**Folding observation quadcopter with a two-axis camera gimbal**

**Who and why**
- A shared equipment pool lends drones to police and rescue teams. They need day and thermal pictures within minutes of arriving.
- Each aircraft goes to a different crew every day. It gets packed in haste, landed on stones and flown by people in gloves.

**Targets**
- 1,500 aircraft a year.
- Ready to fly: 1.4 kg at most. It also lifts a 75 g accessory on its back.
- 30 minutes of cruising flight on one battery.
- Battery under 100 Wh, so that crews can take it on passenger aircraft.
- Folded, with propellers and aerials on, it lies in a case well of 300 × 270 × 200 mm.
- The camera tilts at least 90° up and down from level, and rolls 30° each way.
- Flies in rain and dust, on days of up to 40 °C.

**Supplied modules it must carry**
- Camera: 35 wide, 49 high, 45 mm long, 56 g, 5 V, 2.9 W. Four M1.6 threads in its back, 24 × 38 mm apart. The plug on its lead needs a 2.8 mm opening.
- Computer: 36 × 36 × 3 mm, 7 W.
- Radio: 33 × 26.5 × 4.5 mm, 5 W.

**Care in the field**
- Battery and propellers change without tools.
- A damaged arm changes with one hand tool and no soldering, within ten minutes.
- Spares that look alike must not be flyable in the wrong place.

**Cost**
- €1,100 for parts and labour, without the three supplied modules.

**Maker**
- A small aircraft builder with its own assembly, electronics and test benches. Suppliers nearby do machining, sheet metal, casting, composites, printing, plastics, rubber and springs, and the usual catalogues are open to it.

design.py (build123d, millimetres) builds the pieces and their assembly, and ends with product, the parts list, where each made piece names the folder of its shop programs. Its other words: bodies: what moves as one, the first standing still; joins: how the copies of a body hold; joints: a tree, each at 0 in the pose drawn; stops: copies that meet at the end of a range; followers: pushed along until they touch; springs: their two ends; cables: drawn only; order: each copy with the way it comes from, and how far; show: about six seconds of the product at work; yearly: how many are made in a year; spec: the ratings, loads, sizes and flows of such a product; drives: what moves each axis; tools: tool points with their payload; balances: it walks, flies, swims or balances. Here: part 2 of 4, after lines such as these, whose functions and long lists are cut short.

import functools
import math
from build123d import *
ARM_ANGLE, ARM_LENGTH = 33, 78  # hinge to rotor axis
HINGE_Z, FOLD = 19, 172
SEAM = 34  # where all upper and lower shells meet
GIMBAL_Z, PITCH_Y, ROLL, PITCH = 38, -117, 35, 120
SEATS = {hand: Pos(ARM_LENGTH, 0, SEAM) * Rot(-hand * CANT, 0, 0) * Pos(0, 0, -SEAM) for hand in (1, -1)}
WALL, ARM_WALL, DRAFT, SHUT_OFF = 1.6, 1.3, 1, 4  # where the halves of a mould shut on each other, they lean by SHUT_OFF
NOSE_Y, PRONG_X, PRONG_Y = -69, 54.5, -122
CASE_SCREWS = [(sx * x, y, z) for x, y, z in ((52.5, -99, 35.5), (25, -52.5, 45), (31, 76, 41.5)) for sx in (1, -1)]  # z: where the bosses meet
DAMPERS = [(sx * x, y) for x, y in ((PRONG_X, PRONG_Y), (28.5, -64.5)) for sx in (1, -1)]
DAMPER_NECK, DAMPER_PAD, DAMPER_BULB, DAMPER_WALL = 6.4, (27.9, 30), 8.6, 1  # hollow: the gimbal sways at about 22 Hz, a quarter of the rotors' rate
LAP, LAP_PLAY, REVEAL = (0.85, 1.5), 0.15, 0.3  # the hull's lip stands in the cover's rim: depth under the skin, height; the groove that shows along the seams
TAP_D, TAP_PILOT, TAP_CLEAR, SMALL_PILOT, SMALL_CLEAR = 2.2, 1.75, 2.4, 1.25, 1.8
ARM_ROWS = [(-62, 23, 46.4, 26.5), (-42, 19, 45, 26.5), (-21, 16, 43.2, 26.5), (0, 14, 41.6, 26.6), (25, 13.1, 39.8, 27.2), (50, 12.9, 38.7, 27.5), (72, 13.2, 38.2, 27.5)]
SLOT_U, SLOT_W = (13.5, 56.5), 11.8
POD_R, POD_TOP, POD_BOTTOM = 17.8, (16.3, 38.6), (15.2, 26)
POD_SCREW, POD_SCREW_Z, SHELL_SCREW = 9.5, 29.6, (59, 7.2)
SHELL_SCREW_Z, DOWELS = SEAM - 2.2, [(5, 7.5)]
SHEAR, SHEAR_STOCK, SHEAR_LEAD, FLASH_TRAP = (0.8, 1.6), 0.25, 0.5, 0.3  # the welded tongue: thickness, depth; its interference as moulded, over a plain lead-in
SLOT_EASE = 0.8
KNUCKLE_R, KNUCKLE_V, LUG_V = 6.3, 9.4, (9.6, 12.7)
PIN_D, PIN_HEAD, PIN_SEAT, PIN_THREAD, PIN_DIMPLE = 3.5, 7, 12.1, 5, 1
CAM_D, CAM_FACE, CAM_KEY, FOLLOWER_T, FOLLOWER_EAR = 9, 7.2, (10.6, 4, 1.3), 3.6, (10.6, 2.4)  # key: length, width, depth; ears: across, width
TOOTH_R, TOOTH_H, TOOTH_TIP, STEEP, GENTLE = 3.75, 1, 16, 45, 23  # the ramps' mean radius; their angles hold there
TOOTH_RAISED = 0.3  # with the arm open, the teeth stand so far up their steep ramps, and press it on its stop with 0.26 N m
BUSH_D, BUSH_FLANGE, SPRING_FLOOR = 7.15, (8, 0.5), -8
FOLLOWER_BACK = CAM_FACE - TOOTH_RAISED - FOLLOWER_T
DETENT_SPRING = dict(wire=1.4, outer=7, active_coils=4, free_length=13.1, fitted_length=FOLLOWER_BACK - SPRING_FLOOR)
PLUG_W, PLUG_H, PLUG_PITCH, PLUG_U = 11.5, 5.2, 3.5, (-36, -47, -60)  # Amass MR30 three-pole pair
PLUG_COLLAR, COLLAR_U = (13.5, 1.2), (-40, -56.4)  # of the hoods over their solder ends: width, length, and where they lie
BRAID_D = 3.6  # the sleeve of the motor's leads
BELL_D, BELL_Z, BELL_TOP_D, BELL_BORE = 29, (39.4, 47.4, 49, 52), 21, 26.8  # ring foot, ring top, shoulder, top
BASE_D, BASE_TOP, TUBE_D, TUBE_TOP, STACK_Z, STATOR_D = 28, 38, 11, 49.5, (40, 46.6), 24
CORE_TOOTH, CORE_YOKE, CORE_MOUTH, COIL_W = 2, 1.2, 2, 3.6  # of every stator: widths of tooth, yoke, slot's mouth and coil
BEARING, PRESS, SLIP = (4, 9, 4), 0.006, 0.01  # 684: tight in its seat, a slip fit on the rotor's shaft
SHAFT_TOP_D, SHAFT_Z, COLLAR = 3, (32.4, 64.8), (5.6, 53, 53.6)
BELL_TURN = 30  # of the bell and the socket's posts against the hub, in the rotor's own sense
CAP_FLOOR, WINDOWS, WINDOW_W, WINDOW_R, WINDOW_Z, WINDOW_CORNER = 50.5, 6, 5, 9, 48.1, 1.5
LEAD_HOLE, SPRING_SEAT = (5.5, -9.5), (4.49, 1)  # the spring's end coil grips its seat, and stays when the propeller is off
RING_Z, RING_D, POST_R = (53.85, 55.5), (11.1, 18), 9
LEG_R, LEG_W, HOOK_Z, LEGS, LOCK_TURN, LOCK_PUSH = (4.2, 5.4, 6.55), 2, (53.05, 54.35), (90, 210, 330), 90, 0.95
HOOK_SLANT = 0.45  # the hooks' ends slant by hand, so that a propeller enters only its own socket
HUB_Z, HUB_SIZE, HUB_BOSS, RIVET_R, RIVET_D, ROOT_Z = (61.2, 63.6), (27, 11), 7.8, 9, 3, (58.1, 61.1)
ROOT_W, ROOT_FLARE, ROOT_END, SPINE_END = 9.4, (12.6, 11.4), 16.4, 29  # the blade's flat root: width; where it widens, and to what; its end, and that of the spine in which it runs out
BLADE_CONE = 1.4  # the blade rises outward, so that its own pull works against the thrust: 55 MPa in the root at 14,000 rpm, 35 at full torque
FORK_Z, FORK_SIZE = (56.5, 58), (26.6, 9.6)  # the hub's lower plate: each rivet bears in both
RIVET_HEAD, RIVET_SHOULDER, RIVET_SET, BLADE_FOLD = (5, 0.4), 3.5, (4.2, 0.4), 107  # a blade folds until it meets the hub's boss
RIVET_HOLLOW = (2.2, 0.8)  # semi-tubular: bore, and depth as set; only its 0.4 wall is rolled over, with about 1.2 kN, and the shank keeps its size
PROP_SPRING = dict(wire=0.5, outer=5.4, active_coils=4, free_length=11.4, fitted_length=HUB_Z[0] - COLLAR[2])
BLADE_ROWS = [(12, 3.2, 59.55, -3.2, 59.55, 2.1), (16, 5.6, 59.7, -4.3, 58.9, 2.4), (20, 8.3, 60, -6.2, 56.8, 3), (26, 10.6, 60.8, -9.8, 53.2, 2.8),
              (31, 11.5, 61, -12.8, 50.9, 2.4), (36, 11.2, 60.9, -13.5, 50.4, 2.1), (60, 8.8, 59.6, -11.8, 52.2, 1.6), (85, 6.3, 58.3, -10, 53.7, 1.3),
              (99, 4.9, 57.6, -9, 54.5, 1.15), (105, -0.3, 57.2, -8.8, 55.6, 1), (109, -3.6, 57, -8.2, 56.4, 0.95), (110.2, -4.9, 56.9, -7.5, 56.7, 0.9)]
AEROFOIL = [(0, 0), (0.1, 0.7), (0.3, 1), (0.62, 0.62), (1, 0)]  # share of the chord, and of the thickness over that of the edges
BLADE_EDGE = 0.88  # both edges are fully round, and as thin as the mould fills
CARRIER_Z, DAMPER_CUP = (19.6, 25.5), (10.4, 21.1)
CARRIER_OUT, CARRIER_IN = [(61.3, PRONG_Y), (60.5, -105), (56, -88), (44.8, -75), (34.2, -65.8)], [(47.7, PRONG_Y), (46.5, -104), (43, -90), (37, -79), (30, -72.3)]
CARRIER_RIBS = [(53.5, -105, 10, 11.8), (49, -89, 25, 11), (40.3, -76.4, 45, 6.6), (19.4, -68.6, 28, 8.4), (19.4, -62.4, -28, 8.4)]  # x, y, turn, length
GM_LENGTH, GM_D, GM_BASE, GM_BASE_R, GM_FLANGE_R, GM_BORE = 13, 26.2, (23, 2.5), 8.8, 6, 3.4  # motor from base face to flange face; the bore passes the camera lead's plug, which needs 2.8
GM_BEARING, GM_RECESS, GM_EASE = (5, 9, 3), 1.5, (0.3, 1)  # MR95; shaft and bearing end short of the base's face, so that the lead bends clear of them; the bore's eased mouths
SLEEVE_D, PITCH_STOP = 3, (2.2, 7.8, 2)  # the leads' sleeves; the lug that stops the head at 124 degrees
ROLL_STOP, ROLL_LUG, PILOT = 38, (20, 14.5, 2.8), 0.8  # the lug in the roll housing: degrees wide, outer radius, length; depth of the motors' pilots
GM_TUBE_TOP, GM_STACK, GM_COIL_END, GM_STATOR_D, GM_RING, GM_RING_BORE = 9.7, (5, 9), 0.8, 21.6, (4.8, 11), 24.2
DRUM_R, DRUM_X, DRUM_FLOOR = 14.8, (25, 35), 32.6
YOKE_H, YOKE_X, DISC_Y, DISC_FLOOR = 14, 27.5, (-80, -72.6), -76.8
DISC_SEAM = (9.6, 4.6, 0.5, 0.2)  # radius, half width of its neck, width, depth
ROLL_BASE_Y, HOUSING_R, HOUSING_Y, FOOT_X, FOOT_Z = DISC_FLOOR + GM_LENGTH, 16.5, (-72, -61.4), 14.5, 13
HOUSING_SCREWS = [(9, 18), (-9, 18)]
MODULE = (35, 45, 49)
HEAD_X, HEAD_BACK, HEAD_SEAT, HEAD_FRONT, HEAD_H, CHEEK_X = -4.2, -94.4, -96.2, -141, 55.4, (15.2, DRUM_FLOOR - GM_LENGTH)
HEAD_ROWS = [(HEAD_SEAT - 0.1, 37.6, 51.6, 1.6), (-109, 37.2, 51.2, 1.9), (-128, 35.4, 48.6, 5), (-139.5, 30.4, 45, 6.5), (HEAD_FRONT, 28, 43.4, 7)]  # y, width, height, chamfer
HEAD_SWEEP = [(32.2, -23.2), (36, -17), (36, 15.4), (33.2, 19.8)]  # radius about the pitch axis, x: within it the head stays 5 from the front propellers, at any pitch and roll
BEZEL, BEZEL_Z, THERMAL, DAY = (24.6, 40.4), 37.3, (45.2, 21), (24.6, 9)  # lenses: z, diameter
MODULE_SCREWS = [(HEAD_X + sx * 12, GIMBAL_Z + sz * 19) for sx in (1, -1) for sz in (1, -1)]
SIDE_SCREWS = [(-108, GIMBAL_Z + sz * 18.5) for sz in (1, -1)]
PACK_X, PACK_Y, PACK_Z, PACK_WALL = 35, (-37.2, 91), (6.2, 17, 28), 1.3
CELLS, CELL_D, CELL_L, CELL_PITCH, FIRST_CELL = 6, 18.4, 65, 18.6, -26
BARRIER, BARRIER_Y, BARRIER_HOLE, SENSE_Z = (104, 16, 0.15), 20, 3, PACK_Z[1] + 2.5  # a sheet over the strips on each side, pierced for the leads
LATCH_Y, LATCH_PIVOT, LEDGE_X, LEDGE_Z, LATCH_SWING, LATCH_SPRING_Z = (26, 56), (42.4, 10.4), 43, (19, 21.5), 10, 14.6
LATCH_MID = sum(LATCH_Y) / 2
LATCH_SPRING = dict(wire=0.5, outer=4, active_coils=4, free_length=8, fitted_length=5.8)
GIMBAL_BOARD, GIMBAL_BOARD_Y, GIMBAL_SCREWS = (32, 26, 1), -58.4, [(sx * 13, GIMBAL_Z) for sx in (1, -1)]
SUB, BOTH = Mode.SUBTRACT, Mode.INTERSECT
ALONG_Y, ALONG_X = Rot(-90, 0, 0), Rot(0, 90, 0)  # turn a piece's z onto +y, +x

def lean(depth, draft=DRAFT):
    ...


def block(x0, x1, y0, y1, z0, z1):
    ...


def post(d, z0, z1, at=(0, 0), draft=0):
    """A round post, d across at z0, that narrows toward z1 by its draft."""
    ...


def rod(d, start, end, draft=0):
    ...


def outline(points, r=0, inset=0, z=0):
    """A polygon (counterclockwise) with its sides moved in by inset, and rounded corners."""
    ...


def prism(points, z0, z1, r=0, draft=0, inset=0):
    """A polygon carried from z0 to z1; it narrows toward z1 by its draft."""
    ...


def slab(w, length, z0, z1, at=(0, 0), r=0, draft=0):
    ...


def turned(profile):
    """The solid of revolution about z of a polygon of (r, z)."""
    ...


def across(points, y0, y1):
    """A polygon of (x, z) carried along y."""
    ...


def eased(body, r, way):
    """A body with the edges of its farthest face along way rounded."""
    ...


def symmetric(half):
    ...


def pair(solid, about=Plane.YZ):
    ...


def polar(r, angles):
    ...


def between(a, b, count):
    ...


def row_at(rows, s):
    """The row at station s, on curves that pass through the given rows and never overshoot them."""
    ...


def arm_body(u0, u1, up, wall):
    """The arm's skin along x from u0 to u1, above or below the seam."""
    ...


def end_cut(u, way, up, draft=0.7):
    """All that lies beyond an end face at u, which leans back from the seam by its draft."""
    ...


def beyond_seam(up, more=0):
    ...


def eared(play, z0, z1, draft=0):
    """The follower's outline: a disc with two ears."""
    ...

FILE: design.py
def outer_arm(up, wall=0, open_ends=False):
    """The outer arm with its motor pod, above or below the seam."""
    r, z = POD_TOP if up > 0 else POD_BOTTOM
    slope, past = (POD_R - r) / abs(z - SEAM), 1 + wall
    side = wall * math.hypot(1, slope)
    pod = Pos(ARM_LENGTH, 0) * turned([(0, SEAM - up * past), (POD_R + slope * past - side, SEAM - up * past), (r + slope * wall - side, z - up * wall), (0, z - up * wall)])
    arm = arm_body(-2, ARM_ROWS[-1][0] - wall, up, wall)
    if not open_ends:
        arm = arm.cut(end_cut(0 if up > 0 else 0.2, -1, 1))
    return arm.fuse(pod).cut(slab(SLOT_U[1] - SLOT_U[0] + 2 * wall, SLOT_W + 2 * wall, SEAM - up * 4, SEAM + up * 10, (sum(SLOT_U) / 2, 0), 3 + wall, -1.5))


def weld_line(depth, z0, z1):
    """The arm's room at the seam, depth inside its wall, without the slot's ends."""
    us = between(2.5, ARM_ROWS[-1][0], 8)
    side = Edge.make_spline([(u, row_at(ARM_ROWS, u)[0] - ARM_WALL - 0.2 - depth, z0) for u in us])
    far = side.mirror(Plane.XZ)
    arm = Solid.extrude(Face(Wire([side, Edge.make_line(side @ 1, far @ 1), far, Edge.make_line(far @ 0, side @ 0)])), (0, 0, z1 - z0))
    return arm.fuse(post(2 * (POD_R - ARM_WALL - 0.1 - depth), z0, z1, (ARM_LENGTH, 0)))


def tongues(outer, inner, z0, z1, longer=0):
    """The strips between two depths inside the walls: round the arm and its pod, and along both sides of the slot."""
    u0, u1, v = SLOT_U[0] + 4 - longer, SLOT_U[1] - 4 + longer, SLOT_W / 2 + ARM_WALL + 0.15
    rim = weld_line(outer, z0, z1).cut(weld_line(inner, z0 - 1, z1 + 1), block(0, 3 - longer, -20, 20, 0, 60))
    return [rim, *pair(block(u0, u1, v + outer, v + inner, z0, z1), Plane.XZ)]


def slot_ease(up):
    """The slot's mouth is eased all round."""
    def wire(more, z):
        (u0, u1), half = SLOT_U, SLOT_W / 2 + lean(z - SEAM + up * 4, 1.5) + more
        corners = [(u0 + SLOT_W / 2 - half, -half), (u1 - SLOT_W / 2 + half, -half), (u1 - SLOT_W / 2 + half, half), (u0 + SLOT_W / 2 - half, half)]
        return outline(corners, 3 + half - SLOT_W / 2)
    (z0, z1), middle = (row_at(ARM_ROWS, u)[1 if up > 0 else 2] for u in SLOT_U), sum(SLOT_U) / 2
    flare = Solid.make_loft([Pos(-middle, 0, up * z) * wire(more, (z0 + z1) / 2) for more, z in ((-0.3, -SLOT_EASE - 0.6), (SLOT_EASE + 0.3, 0.6))], ruled=True)
    return Pos(middle, 0, row_at(ARM_ROWS, middle)[1 if up > 0 else 2]) * Rot(0, math.degrees(math.atan2(z0 - z1, SLOT_U[1] - SLOT_U[0])), 0) * flare


def make_arm_top():
    with BuildPart() as p:
        add(outer_arm(1))
        add([outer_arm(1, ARM_WALL, True), beyond_seam(1, REVEAL), slot_ease(1)], mode=SUB)
        add([rib & outer_arm(1, ARM_WALL / 2, True) for rib in tongues(-0.45, SHEAR[0], SEAM + REVEAL, 45)])
        add(tongues(0, SHEAR[0], SEAM - SHEAR[1], SEAM + REVEAL))
        inside = [slab(1.6, 40, SEAM, 45, (0.85, 0), draft=0.7).cut(end_cut(0.01, -1, 1)), post(4, SEAM, 42, SHELL_SCREW, -DRAFT), *[post(3.8, SEAM, 42, at, -DRAFT) for at in DOWELS]]
        add([s & outer_arm(1, ARM_WALL / 2, True) for s in inside])
        add([post(1.1, SEAM - 1, SEAM + 3.3, SHELL_SCREW), *[post(1.9, SEAM - 1, SEAM + 3, at) for at in DOWELS]], mode=SUB)
        add(post(BELL_D + 0.6, SEAM - 1, 45, (ARM_LENGTH, 0)), mode=SUB)
    return p.part


def arm_top_moulding():
    """The upper shell before it is welded: above their lead-in, the tongues are too wide for the lower shell."""
    with BuildPart() as p:
        add(make_arm_top())
        add(tongues(-SHEAR_STOCK, SHEAR[0] / 2, SEAM - SHEAR[1] + SHEAR_LEAD, SEAM + REVEAL))
    return p.part


def lug_pockets(side):
    """The lattice on a lug's outer face, the recess inside its rim, and its bore for the pin (1) or the bush (-1)."""
    cells = [[(1.2, 25.3), (4, 25.3), (2.6, 28)], [(5, 25.3), (7.4, 25.3), (6, 28), (3.6, 28)], [(8.6, 25.1), (12, 28), (7.1, 28)], [(5.9, 24.4), (7, 22.7), (8, 24.4)]]
    rim = KNUCKLE_R - 1
    recess = rod(2 * rim, (0, PIN_SEAT, HINGE_Z), (0, 20, HINGE_Z)).fuse(across([(0, HINGE_Z + rim), (0, HINGE_Z), (rim - 0.1, HINGE_Z - 1), (6.2, 22.2), (4.8, HINGE_Z + rim)], PIN_SEAT, 20))
    bore = rod(PIN_D + 0.1 if side > 0 else BUSH_D + 0.05, (0, LUG_V[0] - 0.5, HINGE_Z), (0, 20, HINGE_Z))
    pockets = [*[across(c, LUG_V[1] - 1.2, 20) for c in cells], recess, bore]
    flange = rod(BUSH_FLANGE[0] + 0.2, (0, PIN_SEAT - BUSH_FLANGE[1] - 0.03, HINGE_Z), (0, 20, HINGE_Z))
    return pockets if side > 0 else [s.mirror(Plane.XZ) for s in (*pockets, flange)]


def pod_counterbores(more=0):
    return [post(4.8 + 2 * more, POD_SCREW_Z + more, 24, (ARM_LENGTH + s * POD_SCREW, 0), -DRAFT) for s in (1, -1)] + [post(3.1 + 2 * more, SHELL_SCREW_Z + more, 24, SHELL_SCREW, -DRAFT)]


def cam_key(play, reach):
    """The cam's key, which tapers toward its round end; with play, its keyway, which runs out toward the root."""
    length, width, depth = CAM_KEY
    side = lambda u: (width + play) / 2 - u * lean(1, 0.55)
    low, top = LUG_V[0] - 0.1 - 5 * play, LUG_V[0] + depth + play
    taper = prism([(-reach, -side(-reach)), (reach, -side(reach)), (reach, side(reach)), (-reach, side(-reach))], low, top)
    return taper & (post(length + 2 * play, low, top).fuse(block(-reach, 0, -width, width, low, top)) if play else post(length, low, top))


def cam_keyway():
    return Pos(0, 0, HINGE_Z) * ALONG_Y * cam_key(0.06, KNUCKLE_R + 1)


def arm_room():
    """Inside the lower shell, the floor is rounded into the walls of the pod and of the slot."""
    room = outer_arm(-1, ARM_WALL, True)
    slot = max((wire for face in room.faces() if face.center().Z < SEAM for wire in face.inner_wires()), key=lambda wire: wire.length)
    return eased(room.fillet(ARM_WALL / 2, slot.edges()), ARM_WALL / 2, (0, 0, -1))


def arm_bottom(hand):
    r = KNUCKLE_R
    with BuildPart() as lug:
        with BuildSketch(Plane.XZ.offset(-LUG_V[0] + 0.2)):
            with Locations((0, HINGE_Z)):
                Circle(r)
            with BuildLine():
                Polyline((14, 28), (14.2, 33), (0.2 - lean(1, 0.7), 33), (0.2 - lean(SEAM - HINGE_Z, 0.7), HINGE_Z), (6, HINGE_Z - 1.7))
                ThreePointArc((6, HINGE_Z - 1.7), (9, 23.6), (14, 28))
            make_face()
        extrude(amount=-(LUG_V[1] - LUG_V[0] + 0.2))
        add(slab(80, 10, 27, 10, (0, LUG_V[0] + 4.92), draft=0.55).fuse(block(-20, 20, LUG_V[0] - 0.08, 20, 27, 40)), mode=BOTH)
    with BuildPart() as p:
        add(outer_arm(-1))
        add(pair(lug.part.solid(), Plane.XZ))
        add([arm_room(), beyond_seam(-1), slot_ease(-1)], mode=SUB)
        add(tongues(0, 2, SEAM - SHEAR[1] - FLASH_TRAP, SEAM + 1, 0.2), mode=SUB)  # the step that the upper shell is welded to
        add(slab(2, 40, SEAM, 26.8, (0.7, 0), draft=-0.7) & outer_arm(-1, ARM_WALL / 2))
        # seats of the motor, and the boss and the dowel that join the shells
        seats = [post(8, SEAM + 1, POD_BOTTOM[1] + 0.8, (ARM_LENGTH + s * POD_SCREW, 0), -DRAFT) for s in (1, -1)]
        seats.append(slab(1, 6, SEAM + 1, POD_BOTTOM[1] + 0.8, (ARM_LENGTH, 9.5), draft=-DRAFT))
        add([s.cut(SEATS[hand] * post(40, SEAM, SEAM + 5)) for s in seats])
        add([post(5.4, SEAM, 28.1, SHELL_SCREW, -DRAFT), *[post(3.4, SEAM, 27.4, at, -DRAFT) for at in DOWELS]])
        add([post(1.8, SEAM - 1, SEAM + 2.5, at) for at in DOWELS])
        add([s.cut(SEATS[hand] * post(40, POD_SCREW_Z, SEAM)) for s in pod_counterbores(0.3)[:2]] + pod_counterbores()[2:], mode=SUB)
        add([post(7.2, POD_BOTTOM[1] - 0.2, POD_BOTTOM[1] + 0.9, (ARM_LENGTH + s * POD_SCREW, 0), 45) for s in (1, -1)], mode=SUB)  # their mouths are eased
        add([post(3, SEAM + 1, 28, (ARM_LENGTH + s * POD_SCREW, 0), 0.6) for s in (1, -1)] + [post(1.6, SEAM + 1, 30, SHELL_SCREW)], mode=SUB)
        add([*lug_pockets(1), *lug_pockets(-1)], mode=SUB)
        add(cam_keyway(), mode=SUB)
        add(slab(BRAID_D + 1.2, 7, 25.5, 29.5, (r + 2, -0.9), 1), mode=SUB)  # the motor's leads come in here
    return p.part


def make_arm_bottom_cw():
    return arm_bottom(1)


def make_arm_bottom_ccw():
    return arm_bottom(-1)


PIN_R, PIN_TOP = PIN_D / 2 - 0.01, PIN_SEAT + 1.1
HINGE_PIN = [(0, -PIN_SEAT), (PIN_R - 0.3, -PIN_SEAT), (PIN_R, 0.3 - PIN_SEAT), (PIN_R, PIN_SEAT), (PIN_HEAD / 2, PIN_SEAT), (PIN_HEAD / 2, PIN_TOP - 0.3), (PIN_HEAD / 2 - 0.3, PIN_TOP), (0, PIN_TOP)]


def tapped_m2(thread, drilled):
    return turned([(0, 0), (1, 0), (1, thread), (0.8, thread), (0.8, drilled - 0.5), (0, drilled)])


def make_hinge_pin():
    with BuildPart() as p:
        with BuildSketch(Plane.XZ):
            Polygon(*HINGE_PIN, align=None)
        revolve(axis=Axis.Z)
        add(Pos(0, 0, -PIN_SEAT) * tapped_m2(PIN_THREAD, PIN_THREAD + 2), mode=SUB)
        add(turned([(0, PIN_TOP - PIN_DIMPLE), (PIN_DIMPLE, PIN_TOP), (0, PIN_TOP)]), mode=SUB)
    return p.part

def ramp_turn(lift, slope):
    """Degrees about the pin in which a ramp rises by lift."""
    return math.degrees(lift / math.tan(math.radians(slope)) / TOOTH_R)


def detent_teeth(foot, height):
    """Two teeth that stand on z = foot. Their ramps are helical, and so bear along a radius."""
    def edge(way, slope, z):
        turn = way * (TOOTH_TIP / 2 + ramp_turn(TOOTH_H - z, slope))
        return Wire.make_polygon([(r, 0, foot + h) for r, h in ((2, -0.5), (6, -0.5), (6, z), (2, z))]).rotate(Axis.Z, turn)
    tooth = Solid.make_loft([edge(-1, STEEP, -0.1), edge(-1, STEEP, height), edge(1, GENTLE, height), edge(1, GENTLE, -0.1)], ruled=True)
    return [tooth, tooth.rotate(Axis.Z, 180)]


def make_detent_cam():
    with BuildPart() as p:
        add([post(CAM_D, CAM_FACE, LUG_V[0] - 0.05), cam_key(0, CAM_KEY[0])])
        add([notch.rotate(Axis.Z, ramp_turn(TOOTH_RAISED, STEEP)) for notch in detent_teeth(CAM_FACE, TOOTH_H + 0.1)], mode=SUB)
        add([post(4 * TOOTH_R - CAM_D - 0.3, 0, CAM_FACE + TOOTH_H + 0.1), post(PIN_D + 0.1, 0, 20)], mode=SUB)
    return p.part


def make_detent_follower():
    face = FOLLOWER_BACK + FOLLOWER_T
    track = ring(4 * TOOTH_R - CAM_D, CAM_D, 0, 20)
    with BuildPart() as p:
        add(eared(0, FOLLOWER_BACK, face))
        add([tooth & track for tooth in detent_teeth(face, TOOTH_H)])
        add(post(PIN_D + 0.1, 0, 20), mode=SUB)
    return p.part


HINGE_BUSH = [(BUSH_D / 2 - 0.3, SPRING_FLOOR), (BUSH_D / 2, SPRING_FLOOR - 0.3), (BUSH_D / 2, BUSH_FLANGE[1] - PIN_SEAT), (BUSH_FLANGE[0] / 2, BUSH_FLANGE[1] - PIN_SEAT), (BUSH_FLANGE[0] / 2, -PIN_SEAT)]


def make_hinge_bush():
    with BuildPart() as p:  # the spring goes in through the lug, and the pin's screw draws this in after it
        add(turned([(PIN_D / 2, SPRING_FLOOR), *HINGE_BUSH, (PIN_D / 2, -PIN_SEAT)]))
    return p.part


def coil(spring):
    with BuildPart() as p:
        with BuildSketch():
            Circle(spring["outer"] / 2)
            Circle(spring["outer"] / 2 - spring["wire"], mode=SUB)
        extrude(amount=spring["fitted_length"])
    return p.part


def make_detent_spring():
    return coil(DETENT_SPRING)


def make_prop_spring():
    return coil(PROP_SPRING)


def make_latch_spring():
    return coil(LATCH_SPRING)


def plug_body(u0, u1, collar):
    return [Plane.YZ * slab(PLUG_W, PLUG_H, u0, u1, (0, SEAM), 1), slab(*PLUG_COLLAR[::-1], SEAM - 2, SEAM + 2, (collar, 0))]


def plug_poles(profile):
    return [Pos(PLUG_U[1], k * PLUG_PITCH, SEAM) * Rot(0, -90, 0) * turned(profile) for k in (-1, 0, 1)]


def make_arm_plug():
    with BuildPart() as p:
        add(plug_body(PLUG_U[1], PLUG_U[0], COLLAR_U[0]))
        add(plug_poles([(0, 0), (1, 0), (1, 4.4), (0.5, 5), (0, 5)]))
    return p.part


def make_arm_socket():
    with BuildPart() as p:
        add(plug_body(PLUG_U[2], PLUG_U[1] - 0.3, COLLAR_U[1]))
        add(plug_poles([(0, 0), (1.7, 0), (1, 1), (1, 6), (0, 6)]), mode=SUB)
    return p.part


def base_profile(d, z0, flange_top, seat_top, top, bearing, recess=0):
    """A motor's base: flange, stator seat and bearing tube, as (r, z)."""
    bore, tube, width = (bearing[1] - PRESS) / 2, TUBE_D / 2, bearing[2]
    seat = [(tube + 0.8, flange_top), (tube + 0.8, seat_top), (tube, seat_top)]
    outside = [(d / 2 - 0.3, z0), (d / 2, z0 + 0.3), (d / 2, flange_top), *seat, (tube, top - 0.3), (tube - 0.3, top)]
    inside = [(bore + 0.2, top), (bore, top - 0.2), (bore, top - width), (BEARING_STOP / 2, top - width), (BEARING_STOP / 2, z0 + recess + width), (bore, z0 + recess + width), (bore, z0 + 0.2), (bore + 0.2, z0)]
    return outside + inside


BEARING_STOP = 8
MOTOR_BASE = base_profile(BASE_D, SEAM, BASE_TOP, STACK_Z[0], TUBE_TOP, BEARING)
GIMBAL_BASE = base_profile(GM_BASE[0], 0, GM_BASE[1], GM_STACK[0], GM_TUBE_TOP, GM_BEARING, GM_RECESS)
GM_BASE_HOLES, GM_FLANGE_HOLES, GM_LEAD = polar(GM_BASE_R, (90, 210, 330)), polar(GM_FLANGE_R, (30, 150, 270)), (0, -GM_BASE_R)
POSTS = polar(POST_R, (30, 150, 270))


def make_motor_base():
    with BuildPart() as p:
        add(turned(MOTOR_BASE))
        with Locations(Plane.XY.offset(BASE_TOP)):
            with Locations((POD_SCREW, 0), (-POD_SCREW, 0)):
                Hole(2.5 / 2)  # M2.5
            with Locations((0, LEAD_HOLE[1])):
                Hole(LEAD_HOLE[0] / 2)
    return p.part


def stator_core(d, z0, z1):
    """Twelve teeth with their shoes."""
    with BuildPart() as p:
        with BuildSketch(Plane.XY.offset(z0)):
            Circle(d / 2)
            Circle(d / 2 - 0.7, mode=SUB)
            with PolarLocations(d / 2, 12, 15):
                Rectangle(3, CORE_MOUTH, mode=SUB)
            Circle(TUBE_D / 2 + CORE_YOKE)
            with PolarLocations(d / 2 - 3.4, 12):
                Rectangle(6, CORE_TOOTH)
            Circle(TUBE_D / 2 + 0.02, mode=SUB)
        extrude(amount=z1 - z0)
    return p.part


def stator_winding(d, z0, z1, overhang):
    """A coil round each tooth, and the ring of wire that links them."""
    r0, r1, z = TUBE_D / 2 + CORE_YOKE + 0.2, d / 2 - 0.95, (z0 + z1) / 2
    one = (Plane.YZ * slab(COIL_W, z1 - z0 + 2 * overhang, r0, r1, (0, z), 1.3)).cut(block(0, d, -CORE_TOOTH / 2, CORE_TOOTH / 2, z0, z1))
    with BuildPart() as p:
        with PolarLocations(0, 12):
            add(one)
        add(turned([(r0 + 0.2, z0 - overhang + 0.1), (r0 + 1.2, z0 - overhang + 0.1), (r0 + 1.2, z0 - 0.2), (r0 + 0.2, z0 - 0.2)]))
    return p.part


def magnet_ring(d, bore, z0, z1, stator_d, magnets_top):
    """A steel ring with fourteen magnets."""
    with BuildPart() as p:
        with BuildSketch(Plane.XY.offset(z0)):
            Circle(d / 2)
            Circle(bore / 2, mode=SUB)
        extrude(amount=z1 - z0)
        with BuildSketch(Plane.XY.offset(z0 + 0.3)):
            with PolarLocations(stator_d / 2 + 0.25, 14):
                Rectangle((bore - stator_d) / 2, 4.2, align=(Align.MIN, Align.CENTER))
        extrude(amount=magnets_top - z0 - 0.3)
    return p.part


def make_stator():
    return stator_core(STATOR_D, *STACK_Z)


def make_winding():
    return stator_winding(STATOR_D, *STACK_Z, 1.5)


def make_magnet_ring():
    return magnet_ring(BELL_D, BELL_BORE, *BELL_Z[:2], STATOR_D, BELL_Z[1] - 1)


BELL = [(BELL_BORE / 2 - 0.9, BELL_Z[1] - 1), (BELL_BORE / 2 - 0.02, BELL_Z[1] - 1), (BELL_BORE / 2 - 0.02, BELL_Z[1]), (BELL_D / 2, BELL_Z[1]), (BELL_D / 2, BELL_Z[2]),
        (BELL_TOP_D / 2, BELL_Z[3]), (COLLAR[0] / 2 + 0.4, BELL_Z[3]), (COLLAR[0] / 2 + 0.4, COLLAR[1]), (BEARING[0] / 2, COLLAR[1]), (BEARING[0] / 2, CAP_FLOOR),
        (BELL_TOP_D / 2, CAP_FLOOR), (BELL_BORE / 2 - 0.9, BELL_Z[1] + 0.9)]


def make_bell():
    with BuildPart() as p:
        add(turned(BELL))
        with BuildSketch(Plane.XY.offset(WINDOW_Z)):
            with PolarLocations(WINDOW_R, WINDOWS):
                RectangleRounded(10, WINDOW_W, WINDOW_CORNER, align=(Align.MIN, Align.CENTER))
        extrude(amount=10, mode=SUB)
        add([post(SMALL_CLEAR, CAP_FLOOR - 1, BELL_Z[3] + 1, at) for at in POSTS], mode=SUB)
    return p.part


CLIP_GROOVE = (3.2, SEAM - 0.65, SEAM)  # DIN 6799 3.2
JOURNAL, BELL_SEAT, SEAT_TOP = (BEARING[0] - SLIP) / 2, BEARING[0] / 2 + 0.02, COLLAR[2] + SPRING_SEAT[1]
MOTOR_SHAFT = [(0, SHAFT_Z[0]), (JOURNAL - 0.3, SHAFT_Z[0]), (JOURNAL, SHAFT_Z[0] + 0.3), (JOURNAL, CLIP_GROOVE[1]), (CLIP_GROOVE[0] / 2, CLIP_GROOVE[1]), (CLIP_GROOVE[0] / 2, CLIP_GROOVE[2]),
               (JOURNAL, CLIP_GROOVE[2]), (JOURNAL, CAP_FLOOR), (BELL_SEAT, CAP_FLOOR + 0.3), (BELL_SEAT, COLLAR[1]), (COLLAR[0] / 2, COLLAR[1]), (COLLAR[0] / 2, COLLAR[2]),
               (SPRING_SEAT[0] / 2, COLLAR[2]), (SPRING_SEAT[0] / 2, SEAT_TOP - 0.3), (SPRING_SEAT[0] / 2 - 0.3, SEAT_TOP), (SHAFT_TOP_D / 2, SEAT_TOP),
               (SHAFT_TOP_D / 2, SHAFT_Z[1] - 0.6), (SHAFT_TOP_D / 2 - 0.6, SHAFT_Z[1]), (0, SHAFT_Z[1])]


def make_motor_shaft():
    with BuildPart() as p:
        with BuildSketch(Plane.XZ):
            Polygon(*MOTOR_SHAFT, align=None)
        revolve(axis=Axis.Z)
    return p.part


# ---- Propeller pieces ----
def hook(hand, width, more, z0, z1):
    """A hook of the hub, or with more reach its slot or pocket in the socket."""
    root, reach, slant = LEG_R[1] - 0.5, LEG_R[2] + more, hand * HOOK_SLANT
    return prism([(root, -width / 2), (reach - slant, -width / 2), (reach + slant, width / 2), (root, width / 2)], z0, z1)


def prop_socket(hand):
    """Three slots let the hub's hooks in; a quarter turn against the rotor's way brings them under their pockets."""
    width = LEG_W + 0.2
    with BuildPart() as p:
        with BuildSketch(Plane.XY.offset(RING_Z[0])):
            Circle(RING_D[1] / 2)
            Circle(RING_D[0] / 2, mode=SUB)
        extrude(amount=RING_Z[1] - RING_Z[0])
        add([Rot(0, 0, hand * BELL_TURN) * post(3.4, RING_Z[1], BELL_Z[3], at, 0.6) for at in POSTS])
        for a in LEGS:
            add(Rot(0, 0, a - hand * LOCK_TURN) * hook(hand, width, 0.2, RING_Z[0] - 1, RING_Z[1] + 1), mode=SUB)
            add(Rot(0, 0, a) * hook(hand, width, 0.2, RING_Z[0] - 1, HOOK_Z[1]), mode=SUB)
            add(Rot(0, 0, a) * block(RING_D[0] / 2 + 0.2, LEG_R[2] + 0.9, hand * width / 2, hand * (width / 2 + 0.7), HOOK_Z[0] - 0.3, RING_Z[0] + 0.2))  # the stop
        add([Rot(0, 0, hand * BELL_TURN) * post(SMALL_PILOT, BELL_Z[3] - 1, RING_Z[1] + 1, at) for at in POSTS], mode=SUB)
    return p.part


def make_socket_cw():
    return prop_socket(1)


def make_socket_ccw():
    return prop_socket(-1)


def hub(hand):
    """A fork for each blade, a boss round the spring, and three hooks."""
    with BuildPart() as p:
        with BuildSketch(Plane.XY.offset(HUB_Z[0])):
            SlotOverall(*HUB_SIZE)
        extrude(amount=HUB_Z[1] - HUB_Z[0])
        fillet(p.edges().group_by(Axis.Z)[-1], 0.7)
        with BuildSketch(Plane.XY.offset(FORK_Z[0])):
            SlotOverall(*FORK_SIZE)
            Circle(HUB_SIZE[1] / 2)
        extrude(amount=FORK_Z[1] - FORK_Z[0])
        add(post(HUB_BOSS, FORK_Z[1], HUB_Z[0]))
        add(post(PROP_SPRING["outer"] + 0.5, FORK_Z[0], HUB_Z[0], draft=DRAFT), mode=SUB)
        with PolarLocations(0, len(LEGS), LEGS[0]):
            add(slab(LEG_R[1] - LEG_R[0], LEG_W + 0.04, FORK_Z[0], HOOK_Z[0], (sum(LEG_R[:2]) / 2, 0), draft=0.55))
            add(hook(hand, LEG_W - 0.04, 0, *HOOK_Z))
        with Locations(Plane.XY.offset(HUB_Z[1])):
            Hole((SHAFT_TOP_D + 0.1) / 2)
            with Locations((RIVET_R, 0), (-RIVET_R, 0)):
                CounterBoreHole((RIVET_D + 0.05) / 2, RIVET_SET[0] / 2 + 0.1, RIVET_SET[1])
        for at in polar(RIVET_R, (0, 180)):
            add([post(RIVET_SHOULDER + 0.05, *FORK_Z, at), post(RIVET_HEAD[0] + 0.1, FORK_Z[0], FORK_Z[0] + RIVET_HEAD[1], at)], mode=SUB)
    return p.part


def make_hub_cw():
    return hub(1)


def make_hub_ccw():
    return hub(-1)


def blade_line(r, shift):
    """Points along the blade's cambered section at radius r, between its round edges, moved up by shift times the half thickness."""
    ly, lz, ty, tz, thick = row_at(BLADE_ROWS, r)
    blend = min((r - BLADE_ROWS[0][0]) / 15, 1)  # from the root's oval to the aerofoil
    edge, chord = thick * 0.7 * (1 - blend) + BLADE_EDGE * blend, Vector(0, ty - ly, tz - lz)
    along = chord.normalized()
    up, nose, run = Vector(0, along.Z, -along.Y), Vector(r, ly, lz + lean(max(r - ROOT_END, 0), BLADE_CONE)) + along * (edge / 2), chord.length - edge
    return [nose + along * (run * t) + up * (0.18 * run * blend * t * (1 - t) + shift * (edge + (thick - edge) * full) / 2) for t, full in AEROFOIL]


BLADE_RUNS = [between(BLADE_ROWS[0][0], 40, 8), between(40, BLADE_ROWS[-4][0], 5), between(BLADE_ROWS[-4][0], BLADE_ROWS[-1][0], 5)]


def blade_loft(wire):
    first, *rest = [Solid.make_loft([wire(r) for r in run]) for run in BLADE_RUNS]
    return first.fuse(*rest)


def blade_spine():
    """From the flat root's end to a section that lies inside the blade."""
    low, top = ROOT_Z
    (a, b), (c, d) = (blade_line(SPINE_END, shift)[2:4] for shift in (0.6, -0.6))
    start = [(ROOT_END, s * ROOT_FLARE[1] / 2, z) for s, z in ((1, top), (-1, top), (-1, low), (1, low))]
    return Solid.make_loft([Wire.make_polygon(start), Wire.make_polygon([Vector(SPINE_END, p.Y, q.Z) for p, q in ((a, a), (b, b), (b, d), (a, c))])], ruled=True)


def make_blade_ccw():
    def wire(r):
        top, middle, low = (blade_line(r, shift) for shift in (1, 0, -1))
        faces = [Edge.make_spline(points, parameters=[t for t, _ in AEROFOIL]) for points in (top, low)]
        outs = [(k, (middle[k] - middle[j]).normalized() * (2 / 3 * (top[k] - low[k]).length)) for k, j in ((0, 1), (-1, -2))]
        return Wire(faces + [Edge.make_bezier(top[k], top[k] + out, low[k] + out, low[k]) for k, out in outs])
    with BuildPart() as p:
        add(blade_loft(wire))
        with BuildSketch(Plane.XY.offset(ROOT_Z[0])):
            side = [(RIVET_R, ROOT_W / 2), (ROOT_FLARE[0], ROOT_W / 2), (ROOT_END, ROOT_FLARE[1] / 2)]
            Polygon(*[(r, -y) for r, y in side], *side[::-1], align=None)
            with Locations((RIVET_R, 0)):
                Circle(ROOT_W / 2)
        extrude(amount=ROOT_Z[1] - ROOT_Z[0])
        add(blade_spine())
        add(post(RIVET_SHOULDER + 0.15, 50, 70, (RIVET_R, 0)), mode=SUB)
    return p.part


def make_blade_cw():
    with BuildPart() as p:
        add(make_blade_ccw())
        mirror(about=Plane.XZ, mode=Mode.REPLACE)
    return p.part


def rivet_profile(end):
    """The rivet's head in the lower plate, the shoulder that keeps the blade free when it is set, and its shank up to end, which is hollow."""
    r, low, high = RIVET_HEAD[0] / 2, FORK_Z[0] + RIVET_HEAD[1], RIVET_HEAD[1]
    bore, floor = RIVET_HOLLOW[0] / 2, HUB_Z[1] - RIVET_HOLLOW[1]
    return [(0, low - high), (r - 0.15, low - high), (r, low - high + 0.15), (r, low), (RIVET_SHOULDER / 2, low), (RIVET_SHOULDER / 2, HUB_Z[0]),
            (RIVET_D / 2, HUB_Z[0]), (RIVET_D / 2, end), (bore, end), (bore, floor), (0, floor - 0.3)]


def make_rivet():
    with BuildPart() as p:
        add(turned(rivet_profile(HUB_Z[1])))
        add(ring(RIVET_D - 0.2, RIVET_SET[0], HUB_Z[1] - RIVET_SET[1], HUB_Z[1]))
    return p.part


# ---- Gimbal pieces ----
ROLL_MOTOR = Location(Plane((0, ROLL_BASE_Y, GIMBAL_Z), x_dir=(1, 0, 0), z_dir=(0, -1, 0)))
PITCH_MOTOR = Location(Plane((DRUM_FLOOR, PITCH_Y, GIMBAL_Z), x_dir=(0, 0, -1), z_dir=(-1, 0, 0)))
CARRIER_BAR_Y = HOUSING_Y[1]


def carrier_plan(inset, z):
    """The left half of the U, to a little past the middle."""
    def moved(points, way):
        curve = Edge.make_spline([(x, y, z) for x, y in points], parameters=list(range(len(points))))
        turns = [Vector(0, 1)] + [curve.tangent_at(curve.param_at_point((x, y, z))) for x, y in points[1:]]
        return [Vector(x, y, z) + Vector(-t.Y, t.X) * (way * inset) for (x, y), t in zip(points, turns)]
    out, inn = moved(CARRIER_OUT, 1), moved(CARRIER_IN, -1)
    back, front, side, bar = CARRIER_BAR_Y + 3.7 - inset, CARRIER_IN[-1][1] + inset, FOOT_X + 0.4 + inset, CARRIER_BAR_Y + inset - 0.2
    corners = [out[-1], (31.5 - inset, back, z), (-1, back, z), (-1, bar, z), (side, bar, z), (side, front, z), inn[-1]]
    return Wire([Edge.make_spline(out, parameters=list(range(5))), *[Edge.make_line(a, b) for a, b in zip(corners, corners[1:])], Edge.make_spline(inn, parameters=list(range(5))),
                 Edge.make_three_point_arc(inn[0], (PRONG_X, PRONG_Y - (out[0].X - inn[0].X) / 2, z), out[0])])


def make_carrier():
    low, top = CARRIER_Z
    with BuildPart() as p:
        add(Solid.make_loft([carrier_plan(0, low), carrier_plan(0.2, top)], ruled=True))
        add(Solid.make_loft([carrier_plan(1.5, low - 1), carrier_plan(1.7, top - 1.5)], ruled=True), mode=SUB)
        add([post(DAMPER_CUP[0] + 2.2, low, top, at, -DRAFT) for at in DAMPERS[::2]])
        for x, y, turn, length in CARRIER_RIBS:
            add(Pos(x, y) * Rot(0, 0, turn) * slab(length, 1, low + 0.6, top - 1, draft=-DRAFT))
        add(block(-2, 0, -100, 0, 0, 40), mode=SUB)
        mirror(about=Plane.YZ)
        # the wall that carries the roll housing
        add(slab(2 * FOOT_X, 3, low, top - 1, (0, CARRIER_BAR_Y + 1.4), draft=-DRAFT))
        add(slab(2 * FOOT_X, 4, low, FOOT_Z + 1, (0, CARRIER_BAR_Y + 1.7), draft=DRAFT))
        add(block(-FOOT_X - 0.2, FOOT_X + 0.2, CARRIER_BAR_Y - 1, CARRIER_BAR_Y, 0, 40), mode=SUB)
        add([s for at in DAMPERS for s in (post(DAMPER_CUP[0], DAMPER_CUP[1], top + 1, at, -DRAFT), post(DAMPER_NECK, top, low - 1, at))], mode=SUB)
        add([post(5, top + 1, low - 1, (x, y)) for x, y, _ in CASE_SCREWS[:2]], mode=SUB)  # for the driver, at the prongs' screws
        add([rod(TAP_CLEAR, (x, CARRIER_BAR_Y - 1, z), (x, CARRIER_BAR_Y + 3, z)) for x, z in HOUSING_SCREWS], mode=SUB)
        add([rod(4.6, (x, CARRIER_BAR_Y + 1.8, z), (x, CARRIER_BAR_Y + 9, z)) for x, z in HOUSING_SCREWS], mode=SUB)
    return p.part


def damper_skin(depth):
    """The bulb between its two necks, from the carrier's underside to the top of the hull's pad."""
    (under, over), floor, neck, bulb = DAMPER_PAD, DAMPER_CUP[1], DAMPER_NECK / 2 - 0.05 - depth, DAMPER_BULB / 2 - depth
    foot, head = (bulb - 0.6, floor + depth), (bulb - 0.6, under - depth)
    return [Polyline((neck, CARRIER_Z[0]), (neck, foot[1]), foot), ThreePointArc(foot, (bulb, (floor + under) / 2), head), Polyline(head, (neck, head[1]), (neck, over))]


def damper_hollow():
    low, over, bore = CARRIER_Z[0], DAMPER_PAD[1], DAMPER_NECK / 2 - 0.05 - DAMPER_WALL
    with BuildPart() as p:
        with BuildSketch(Plane.XZ):
            with BuildLine():
                damper_skin(DAMPER_WALL)
                Polyline((bore, over), (bore, over + 2), (0, over + 2), (0, low - 3.5), (1, low - 3.5), (bore, low))
            make_face()
        revolve(axis=Axis.Z)
    return p.part


def make_damper():
    """Its top flange folds through the hull's hole, and its tail pulls the lower one through the carrier's."""
    low, over, neck, flange = CARRIER_Z[0], DAMPER_PAD[1], DAMPER_NECK / 2 - 0.05, DAMPER_BULB / 2
    hollow = damper_hollow()
    with BuildPart() as p:
        with BuildSketch(Plane.XZ):
            with BuildLine():
                damper_skin(0)
                Polyline((neck, over), (flange, over), (flange, over + 0.5), (neck, over + 1.4), (0, over + 1.4), (0, 11.4), (1.6, 11.4), (2, 11.9), (2.1, 15))
                ThreePointArc((2.1, 15), (2.8, 17.4), (flange, low - 0.5))
                Polyline((flange, low - 0.5), (flange, low), (neck, low))
            make_face()
        revolve(axis=Axis.Z)
        add(hollow, mode=SUB)
    return p.part


def motor_holes(place, spots, d, z0, z1):
    return [place * post(d, z0, z1, at) for at in spots]


def foot_slots():
    """Two slots drain the roll housing's foot."""
    return pair(slab(4.4, 1.4, FOOT_Z - 1, FOOT_Z + 1.8, (7.3, sum(HOUSING_Y) / 2), 0.4))


def make_roll_housing():
    front, back = HOUSING_Y
    at = Pos(0, 0, GIMBAL_Z) * ALONG_Y
    with BuildPart() as p:
        add(at * post(2 * HOUSING_R, front, back, draft=DRAFT))
        add(ALONG_Y * slab(2 * FOOT_X, 14, front, back, (0, -FOOT_Z - 7), 2, DRAFT))
        add(eased(at * post(2 * HOUSING_R - 3.2, front - 1, ROLL_BASE_Y - PILOT, draft=DRAFT), 0.8, (0, 1, 0)), mode=SUB)
        add(ROLL_MOTOR * post(GM_BASE[0] + 0.1, 0, 2), mode=SUB)
        # two shoulders stop the yoke's lug, and the roll axis finds its zero on them
        for s in (1, -1):
            add(at * Rot(0, 0, s * (ROLL_STOP + ROLL_LUG[0] / 2)) * slab(1.6, 2, front, ROLL_BASE_Y, (-s * 0.8, GM_D / 2 + 1.5), draft=-0.55))
        # the foot is cored from behind, round two screw bosses
        pocket = eased(ALONG_Y * slab(2 * FOOT_X - 3, 10.6, back + 1, front + 1.6, (0, -FOOT_Z - 6.8), 1, DRAFT), 0.7, (0, -1, 0))
        add(pocket.cut(at * post(2 * HOUSING_R, front, back + 2, draft=DRAFT), *[rod(4.6, (x, back + 2, z), (x, front, z), -DRAFT) for x, z in HOUSING_SCREWS]), mode=SUB)
        add([rod(TAP_PILOT, (x, back + 1, z), (x, back - 8, z)) for x, z in HOUSING_SCREWS], mode=SUB)
        add(foot_slots(), mode=SUB)
        with BuildSketch(Plane.XZ.offset(-front)):  # the curved rib on its face
            with Locations((0, GIMBAL_Z)):
                SlotArc(Edge.make_three_point_arc(*[(x, y) for x, y in polar(20.5, (245, 270, 295))]), 1.6)
        extrude(amount=0.4)
        add([rod(3.6, (x, GIMBAL_BOARD_Y, z), (x, back - 0.5, z), -DRAFT) for x, z in GIMBAL_SCREWS])
        add([rod(SMALL_PILOT, (x, GIMBAL_BOARD_Y + 1, z), (x, GIMBAL_BOARD_Y - 4.5, z)) for x, z in GIMBAL_SCREWS], mode=SUB)
        add(motor_holes(ROLL_MOTOR, GM_BASE_HOLES, SMALL_CLEAR, 1, -4) + motor_holes(ROLL_MOTOR, GM_BASE_HOLES, 3.5, -1.2, -4), mode=SUB)
        add(motor_holes(ROLL_MOTOR, [(0, 0)], 6, 1, -4) + motor_holes(ROLL_MOTOR, [GM_LEAD], 3, 1, -4), mode=SUB)
    return p.part


def yoke_cover_shape(x0, x1, inset=0):
    h = YOKE_H / 2 - 1
    shape = [(-107, -h), (-86, -h), (-86, h), (-107, h), (-110, 4.6), (PITCH_Y, 4.6), (PITCH_Y, -4.6), (-110, -4.6)]
    at = Plane((0, 0, GIMBAL_Z), x_dir=(0, 1, 0), z_dir=(1, 0, 0))
    return at * prism(shape, x0, x1, inset=inset).fuse(post(9.2 - 2 * inset, x0, x1, (PITCH_Y + inset, 0)))


def yoke_channels():
    """The cable's way from the roll axis, behind the cross arm and forward into the side arm."""
    return [ALONG_Y * slab(33, 3.4, DISC_Y[1] + 2, DISC_Y[0] + 1.1, (13.6, -GIMBAL_Z), 1.2, DRAFT), ALONG_Y * slab(4.6, 3.2, DISC_Y[1] + 2, -88, (29.6, -GIMBAL_Z), 1, 0.6)]


def drum_slot():
    """The leads' way from the side arm to the pitch motor."""
    return Plane.YZ * slab(21, 5.6, DRUM_X[1], DRUM_FLOOR - PILOT - 0.6, (PITCH_Y + 7.7, GIMBAL_Z), 2.5, DRAFT)


def disc_seam():
    """The keyhole line on the roll drum's face, which runs out along the cross arm."""
    (r, neck, wide, deep), y = DISC_SEAM, DISC_Y[0]
    key = lambda less: post(2 * (r - less), y - 1, y + deep).fuse(slab(YOKE_X - 6 - 2 * less, 2 * (neck - less), y - 1, y + deep, (YOKE_X / 2 - 3, 0)))
    return Pos(0, 0, GIMBAL_Z) * ALONG_Y * key(0).cut(key(wide))


def roll_lug():
    wide, r, length = ROLL_LUG
    sector = prism([(0, 0), *polar(20, (90 - wide / 2, 90 + wide / 2))], DISC_Y[1] - 1, DISC_Y[1] + length)
    return Pos(0, 0, GIMBAL_Z) * ALONG_Y * (sector & post(2 * r, DISC_Y[1] - 1, DISC_Y[1] + length))

def make_yoke():
    (x0, x1), (front, back) = DRUM_X, DISC_Y
    at = Pos(0, PITCH_Y, GIMBAL_Z) * ALONG_X
    plan = [(5, front), (YOKE_X - 5, front), (YOKE_X, front - 5), (YOKE_X, PITCH_Y + 8), (x1, PITCH_Y + 8), (x1, front - 3), (x1 - 8.5, back), (5, back)]
    with BuildPart() as p:
        add(prism(plan, GIMBAL_Z - 10, GIMBAL_Z + 10))
        add(Plane.YZ * slab(120, YOKE_H + 0.6, 0, x1 + 1, (-100, GIMBAL_Z), draft=0.6), mode=BOTH)
        add(at * turned([(0, x0), (DRUM_R, x0), (DRUM_R - 0.15, x1 - 2), (DRUM_R - 2, x1), (0, x1)]))
        add(rod(2 * DRUM_R + 0.4, (0, front, GIMBAL_Z), (0, back, GIMBAL_Z)))
        add(Plane.YZ * slab(*PITCH_STOP[:2], YOKE_X + 0.5, x0 - PITCH_STOP[2], (PITCH_Y + DRUM_R - 0.1, GIMBAL_Z), draft=0.6))
        add(roll_lug())
        add([at * post(GM_D + 0.9, x0 - 1, DRUM_FLOOR - PILOT, draft=DRAFT), PITCH_MOTOR * post(GM_BASE[0] + 0.1, 0, 2)], mode=SUB)
        add([rod(GM_D + 0.9, (0, back + ROLL_LUG[2], GIMBAL_Z), (0, DISC_FLOOR + PILOT, GIMBAL_Z), 0.6), ROLL_MOTOR * post(GM_D + 0.1, GM_LENGTH - 2, GM_LENGTH)], mode=SUB)
        add(disc_seam(), mode=SUB)
        add(yoke_cover_shape(x1 - 1, x1 + 1), mode=SUB)
        add(Plane.YZ * slab(15.5, 8.4, x1, YOKE_X + 1.5, (-94.2, GIMBAL_Z), 1.5, DRAFT), mode=SUB)
        add([drum_slot(), *yoke_channels()], mode=SUB)
        add(motor_holes(PITCH_MOTOR, GM_BASE_HOLES, SMALL_CLEAR, 1, -4) + motor_holes(PITCH_MOTOR, GM_BASE_HOLES, 3.5, -1, -4), mode=SUB)
        add(motor_holes(ROLL_MOTOR, GM_FLANGE_HOLES, SMALL_CLEAR, GM_LENGTH - 1, GM_LENGTH + 5) + motor_holes(ROLL_MOTOR, GM_FLANGE_HOLES, 3.5, GM_LENGTH + 1.6, GM_LENGTH + 5), mode=SUB)
    return p.part


def make_yoke_cover():
    with BuildPart() as p:
        add(yoke_cover_shape(DRUM_X[1] - 0.95, DRUM_X[1] + 0.05, 0.15))
    return p.part


def make_gimbal_base():
    with BuildPart() as p:
        add(turned(GIMBAL_BASE))
        add([post(1.6, -1, GM_BASE[1] + 1, at) for at in GM_BASE_HOLES] + [post(SLEEVE_D, -1, GM_BASE[1] + 1, GM_LEAD)], mode=SUB)  # M1.6, and the leads' hole
    return p.part


GM_JOURNAL = GM_BEARING[0] / 2 - 0.01  # it is bonded into both inner rings with retaining compound, under 5 N of preload
GIMBAL_FLANGE = [(GM_BORE / 2 + GM_EASE[0], GM_RECESS), (GM_JOURNAL - 0.25, GM_RECESS), (GM_JOURNAL, GM_RECESS + 0.25), (GM_JOURNAL, GM_TUBE_TOP), (3.1, GM_TUBE_TOP), (3.1, GM_RING[1] - 0.8),
                 (GM_RING_BORE / 2 - 0.02, GM_RING[1] - 0.8),
                 (GM_RING_BORE / 2 - 0.02, GM_RING[1]), (GM_D / 2, GM_RING[1]), (GM_D / 2, GM_LENGTH),
                 (GM_BORE / 2 + GM_EASE[1], GM_LENGTH), (GM_BORE / 2, GM_LENGTH - GM_EASE[1]), (GM_BORE / 2, GM_RECESS + GM_EASE[0])]


def make_gimbal_flange():
    with BuildPart() as p:  # with the hollow shaft
        add(turned(GIMBAL_FLANGE))
        add([post(1.6, GM_TUBE_TOP, GM_LENGTH + 1, at) for at in GM_FLANGE_HOLES], mode=SUB)  # M1.6
    return p.part


def make_gimbal_stator():
    return stator_core(GM_STATOR_D, *GM_STACK)


def make_gimbal_winding():
    return stator_winding(GM_STATOR_D, *GM_STACK, GM_COIL_END)


def make_gimbal_magnet_ring():
    return magnet_ring(GM_D, GM_RING_BORE, *GM_RING, GM_STATOR_D, GM_STACK[1] + 0.8)


def make_angle_sensor():
    with BuildPart() as p:  # a ring with two Hall cells under the magnets
        with BuildSketch():
            Circle(GM_D / 2 - 0.6)
            Circle(TUBE_D / 2 + 0.9, mode=SUB)
            with Locations(*GM_BASE_HOLES, GM_LEAD):
                Circle(1.3, mode=SUB)
        extrude(amount=0.6)
        with BuildSketch(Plane.XY.offset(0.6)):
            with PolarLocations(11.3, 2, 0, 2 * 360 / 28):
                Rectangle(1.6, 2)
        extrude(amount=1.1)
    return p.part


CHEEK = [(HEAD_BACK, -HEAD_H / 2), (HEAD_BACK, HEAD_H / 2), (-109, HEAD_H / 2), (-121, 15.5), (-121, -15.5), (-109, -HEAD_H / 2)]  # y, and z about the pitch axis


def make_head_back():
    x0, (inner, outer), h = HEAD_X - HEAD_ROWS[0][1] / 2, CHEEK_X, HEAD_H / 2
    side = Plane((0, 0, GIMBAL_Z), x_dir=(0, 1, 0), z_dir=(1, 0, 0))  # y and z, along x
    with BuildPart() as p:
        add(side * prism(CHEEK, inner, outer, draft=DRAFT))
        fillet(p.faces().sort_by(Axis.X)[-1].edges(), 0.6)
        add(side * prism(CHEEK, outer - 0.3, outer + 1, inset=1).cut(prism(CHEEK, outer - 1, outer + 2, inset=1.4)), mode=SUB)  # the seam of the cheek's cover
        add(side * post(32, inner, outer, (PITCH_Y, 0), DRAFT))
        add([side * eased(s, 0.9, (0, 0, 1)) for s in (prism(CHEEK, inner, outer - 1.8, inset=1.8, draft=DRAFT), post(28.8, inner - 1, outer - 1.8, (PITCH_Y, 0), DRAFT))], mode=SUB)
        add(block(x0, inner, HEAD_SEAT, HEAD_BACK, GIMBAL_Z - h, GIMBAL_Z + h))
        for s in (1, -1):  # gussets over and under the shell
            gusset = prism([(x0 + 2.5, HEAD_SEAT - 1.5), (inner, -109), (inner, HEAD_SEAT), (x0 + 2.5, HEAD_SEAT)], GIMBAL_Z + s * (h - 2), GIMBAL_Z + s * h)
            add(gusset.split(Plane((inner, HEAD_SEAT, GIMBAL_Z + s * (h - 1.8)), z_dir=(lean(1, 0.6), lean(1, 0.6), s))))
        add(side * slab(80, HEAD_H, inner, x0 - 1, (-110, 0), draft=0.55).fuse(slab(80, 80, inner, 30, (-110, 0))), mode=BOTH)
        add(Pos(0, PITCH_Y, GIMBAL_Z) * ALONG_X * turned([(0, HEAD_SWEEP[0][1]), *HEAD_SWEEP, (0, HEAD_SWEEP[-1][1])]), mode=BOTH)
        # the ring that centres the motor, and the shroud in front of it, whose end lips are the pitch stops
        add(side * post(29.6, outer - 0.5, outer + 1.6, (PITCH_Y, 0), DRAFT).cut(post(GM_D + 0.1, outer, outer + 2, (PITCH_Y, 0))))
        end = DRUM_X[0] - 0.6
        shroud = post(35, inner, end, (PITCH_Y, 0), DRAFT) & slab(20, 18.4, inner, end, (PITCH_Y - 17, 0), draft=DRAFT)
        hollow = post(32, outer, end + 1, (PITCH_Y, 0), -DRAFT) & slab(20, 15.4, outer, end + 1, (PITCH_Y - 17, 0), draft=-DRAFT)
        add(side * shroud.cut(hollow, post(31, inner - 1, outer - 0.5, (PITCH_Y, 0)), post(GM_D + 1.8, outer - 1, end + 1, (PITCH_Y, 0), -DRAFT)))
        add([rod(5, (HEAD_X + HEAD_ROWS[1][1] / 2 + 0.1, y, z), (outer - 1, y, z), -DRAFT) for y, z in SIDE_SCREWS])
        add([s for y, z in SIDE_SCREWS for s in (rod(SMALL_CLEAR, (0, y, z), (30, y, z)), rod(3.5, (outer - 1.8, y, z), (30, y, z)))], mode=SUB)
        add(motor_holes(PITCH_MOTOR, GM_FLANGE_HOLES, SMALL_CLEAR, GM_LENGTH - 1, GM_LENGTH + 3) + motor_holes(PITCH_MOTOR, [(0, 0)], 5.5, GM_LENGTH - 1, GM_LENGTH + 3), mode=SUB)
        add([rod(SMALL_CLEAR, (x, HEAD_SEAT - 1, z), (x, HEAD_BACK + 1, z)) for x, z in MODULE_SCREWS], mode=SUB)
    return p.part


def head_body(wall=0):
    rows = HEAD_ROWS if not wall else [(HEAD_SEAT + 1, *HEAD_ROWS[0][1:]), *HEAD_ROWS[1:3], (HEAD_FRONT + 2.2 * wall / 1.1, 30.6, 45.1, 6.4)]
    octagon = lambda w, h, c: [(HEAD_X + x, z - GIMBAL_Z) for x, z in symmetric([(w / 2 - c, -h / 2), (w / 2, c - h / 2), (w / 2, h / 2 - c), (w / 2 - c, h / 2)])]
    return Solid.make_loft([outline(octagon(*row), 1.8 - wall, wall, y).rotate(Axis.X, -90) for y, *row in rows], ruled=True)


def oval(inset, y0, y1):
    with BuildPart() as p:
        with BuildSketch(Plane.XZ.offset(-y0)):
            with Locations((HEAD_X, BEZEL_Z)):
                SlotOverall(BEZEL[1] - 2 * inset, BEZEL[0] - 2 * inset, rotation=90)
        extrude(amount=y0 - y1)
    return p.part


def head_side_holes():
    """For the side screws, and a slot by which the shell slides over the camera's lead."""
    slot = Plane.YZ * slab(HEAD_SEAT - PITCH_Y + 6, 3, 12, 30, ((HEAD_SEAT + PITCH_Y) / 2 + 1, GIMBAL_Z), 1.4)
    return [*[rod(SMALL_CLEAR, (12.6, y, z), (30, y, z)) for y, z in SIDE_SCREWS], slot]


def make_head_shell():
    with BuildPart() as p:
        add(head_body())
        add(eased(head_body(1.1), 0.55, (0, -1, 0)), mode=SUB)
        add([oval(-0.1, HEAD_FRONT - 1, HEAD_FRONT + 1.05), oval(1.2, HEAD_FRONT, HEAD_FRONT + 4), *head_side_holes()], mode=SUB)
    return p.part


def make_bezel():
    with BuildPart() as p:
        add(oval(0, HEAD_FRONT - 0.3, HEAD_FRONT + 1))
        add([rod(d + 0.2, (HEAD_X, HEAD_FRONT - 1, z), (HEAD_X, HEAD_FRONT + 2, z)) for z, d in (THERMAL, DAY)], mode=SUB)
    return p.part


def make_camera():
    w, length, h = MODULE
    front = HEAD_SEAT - length
    with BuildPart() as p:
        add(ALONG_Y * slab(w, h, HEAD_SEAT, HEAD_SEAT - 3, (HEAD_X, -GIMBAL_Z), 2.5))
        add(ALONG_Y * slab(26, 42, HEAD_SEAT - 3, HEAD_SEAT - 28, (HEAD_X, -GIMBAL_Z), 3))
        add([rod(4, (0, y, z), (HEAD_X + HEAD_ROWS[1][1] / 2 - 1.15, y, z)) for y, z in SIDE_SCREWS])
        for (z, d), well, depth in ((THERMAL, 5.4, 5), (DAY, 2.6, 2)):  # the lenses' barrels and hoods
            add(Pos(HEAD_X, 0, z) * ALONG_Y * turned([(0, HEAD_SEAT - 20), (d / 2, HEAD_SEAT - 20), (d / 2, front), (d / 2 - 0.8, front), (well, front + depth), (0, front + depth)]))
        add([rod(1.6, (x, HEAD_SEAT, z), (x, HEAD_SEAT - 3.5, z)) for x, z in MODULE_SCREWS] + [rod(1.6, (8, y, z), (20, y, z)) for y, z in SIDE_SCREWS], mode=SUB)
    return p.part


def lens(r, rise):
    with BuildPart() as p:
        with BuildSketch(Plane.XZ):
            with BuildLine():
                Polyline((0, rise), (0, 0), (r, 0), (r, 0.4))
                TangentArc((0, rise), (r, 0.4), tangent=(1, 0))
            make_face()
        revolve(axis=Axis.Z)
    return p.part


def make_thermal_lens():
    return lens(5.2, 1.6)


def make_day_lens():
    return lens(2.4, 0.9)


CELL_YS = [FIRST_CELL + k * CELL_PITCH for k in range(CELLS)]
BARRIER_HOLES = [(y + CELL_PITCH / 2 - 1.5 - BARRIER_Y, SENSE_Z - PACK_Z[1]) for y in CELL_YS[:-1]]


def pack_body(up, wall=0):
    """Half of the pack's case: its front is round about the first cell."""
    low, mid, top = PACK_Z
    far, r = (top - wall if up > 0 else low + wall), 9 - wall
    side = [(PACK_Y[0] + wall, mid - up * 12), (PACK_Y[1] + 20, mid - up * 12), (PACK_Y[1] + 20, far), (PACK_Y[0] + wall + lean(23, 2), far)]
    rounded = Plane.YZ * prism(side[::up], -40, 40, r)
    return rounded & slab(2 * (PACK_X - wall), 200, mid - up * wall, far + up, (0, PACK_Y[1] - wall - 100), 3 - wall, DRAFT)


def pack_room(up):
    """Inside the case, its walls meet in a radius of half their thickness."""
    room = pack_body(up, PACK_WALL)
    return room.fillet(PACK_WALL / 2, room.faces().sort_by(Axis.Z)[-1 if up > 0 else 0].edges().sort_by(Axis.Y)[1:])


def latch_zone():
    """The stretch of the case beside the latches, which is formed from above."""
    return slab(100, LATCH_Y[1] - LATCH_Y[0] + 1, PACK_Z[0] + 1, PACK_Z[1], (0, LATCH_MID), draft=-SHUT_OFF)


def pack_seam(inset, z0, z1, draft=0):
    """The case's outline at the seam, moved in, from z0 to z1."""
    front = PACK_Y[0] + lean(12, 2)
    with BuildPart() as p:
        with BuildSketch(Plane.XY.offset(z0)) as plan:
            with Locations((0, (front + PACK_Y[1]) / 2)):
                Rectangle(2 * (PACK_X - inset), PACK_Y[1] - front - 2 * inset)
            fillet(plan.vertices().group_by(Axis.Y)[-1], 3 - inset)
        extrude(amount=z1 - z0, taper=draft)
    return p.part
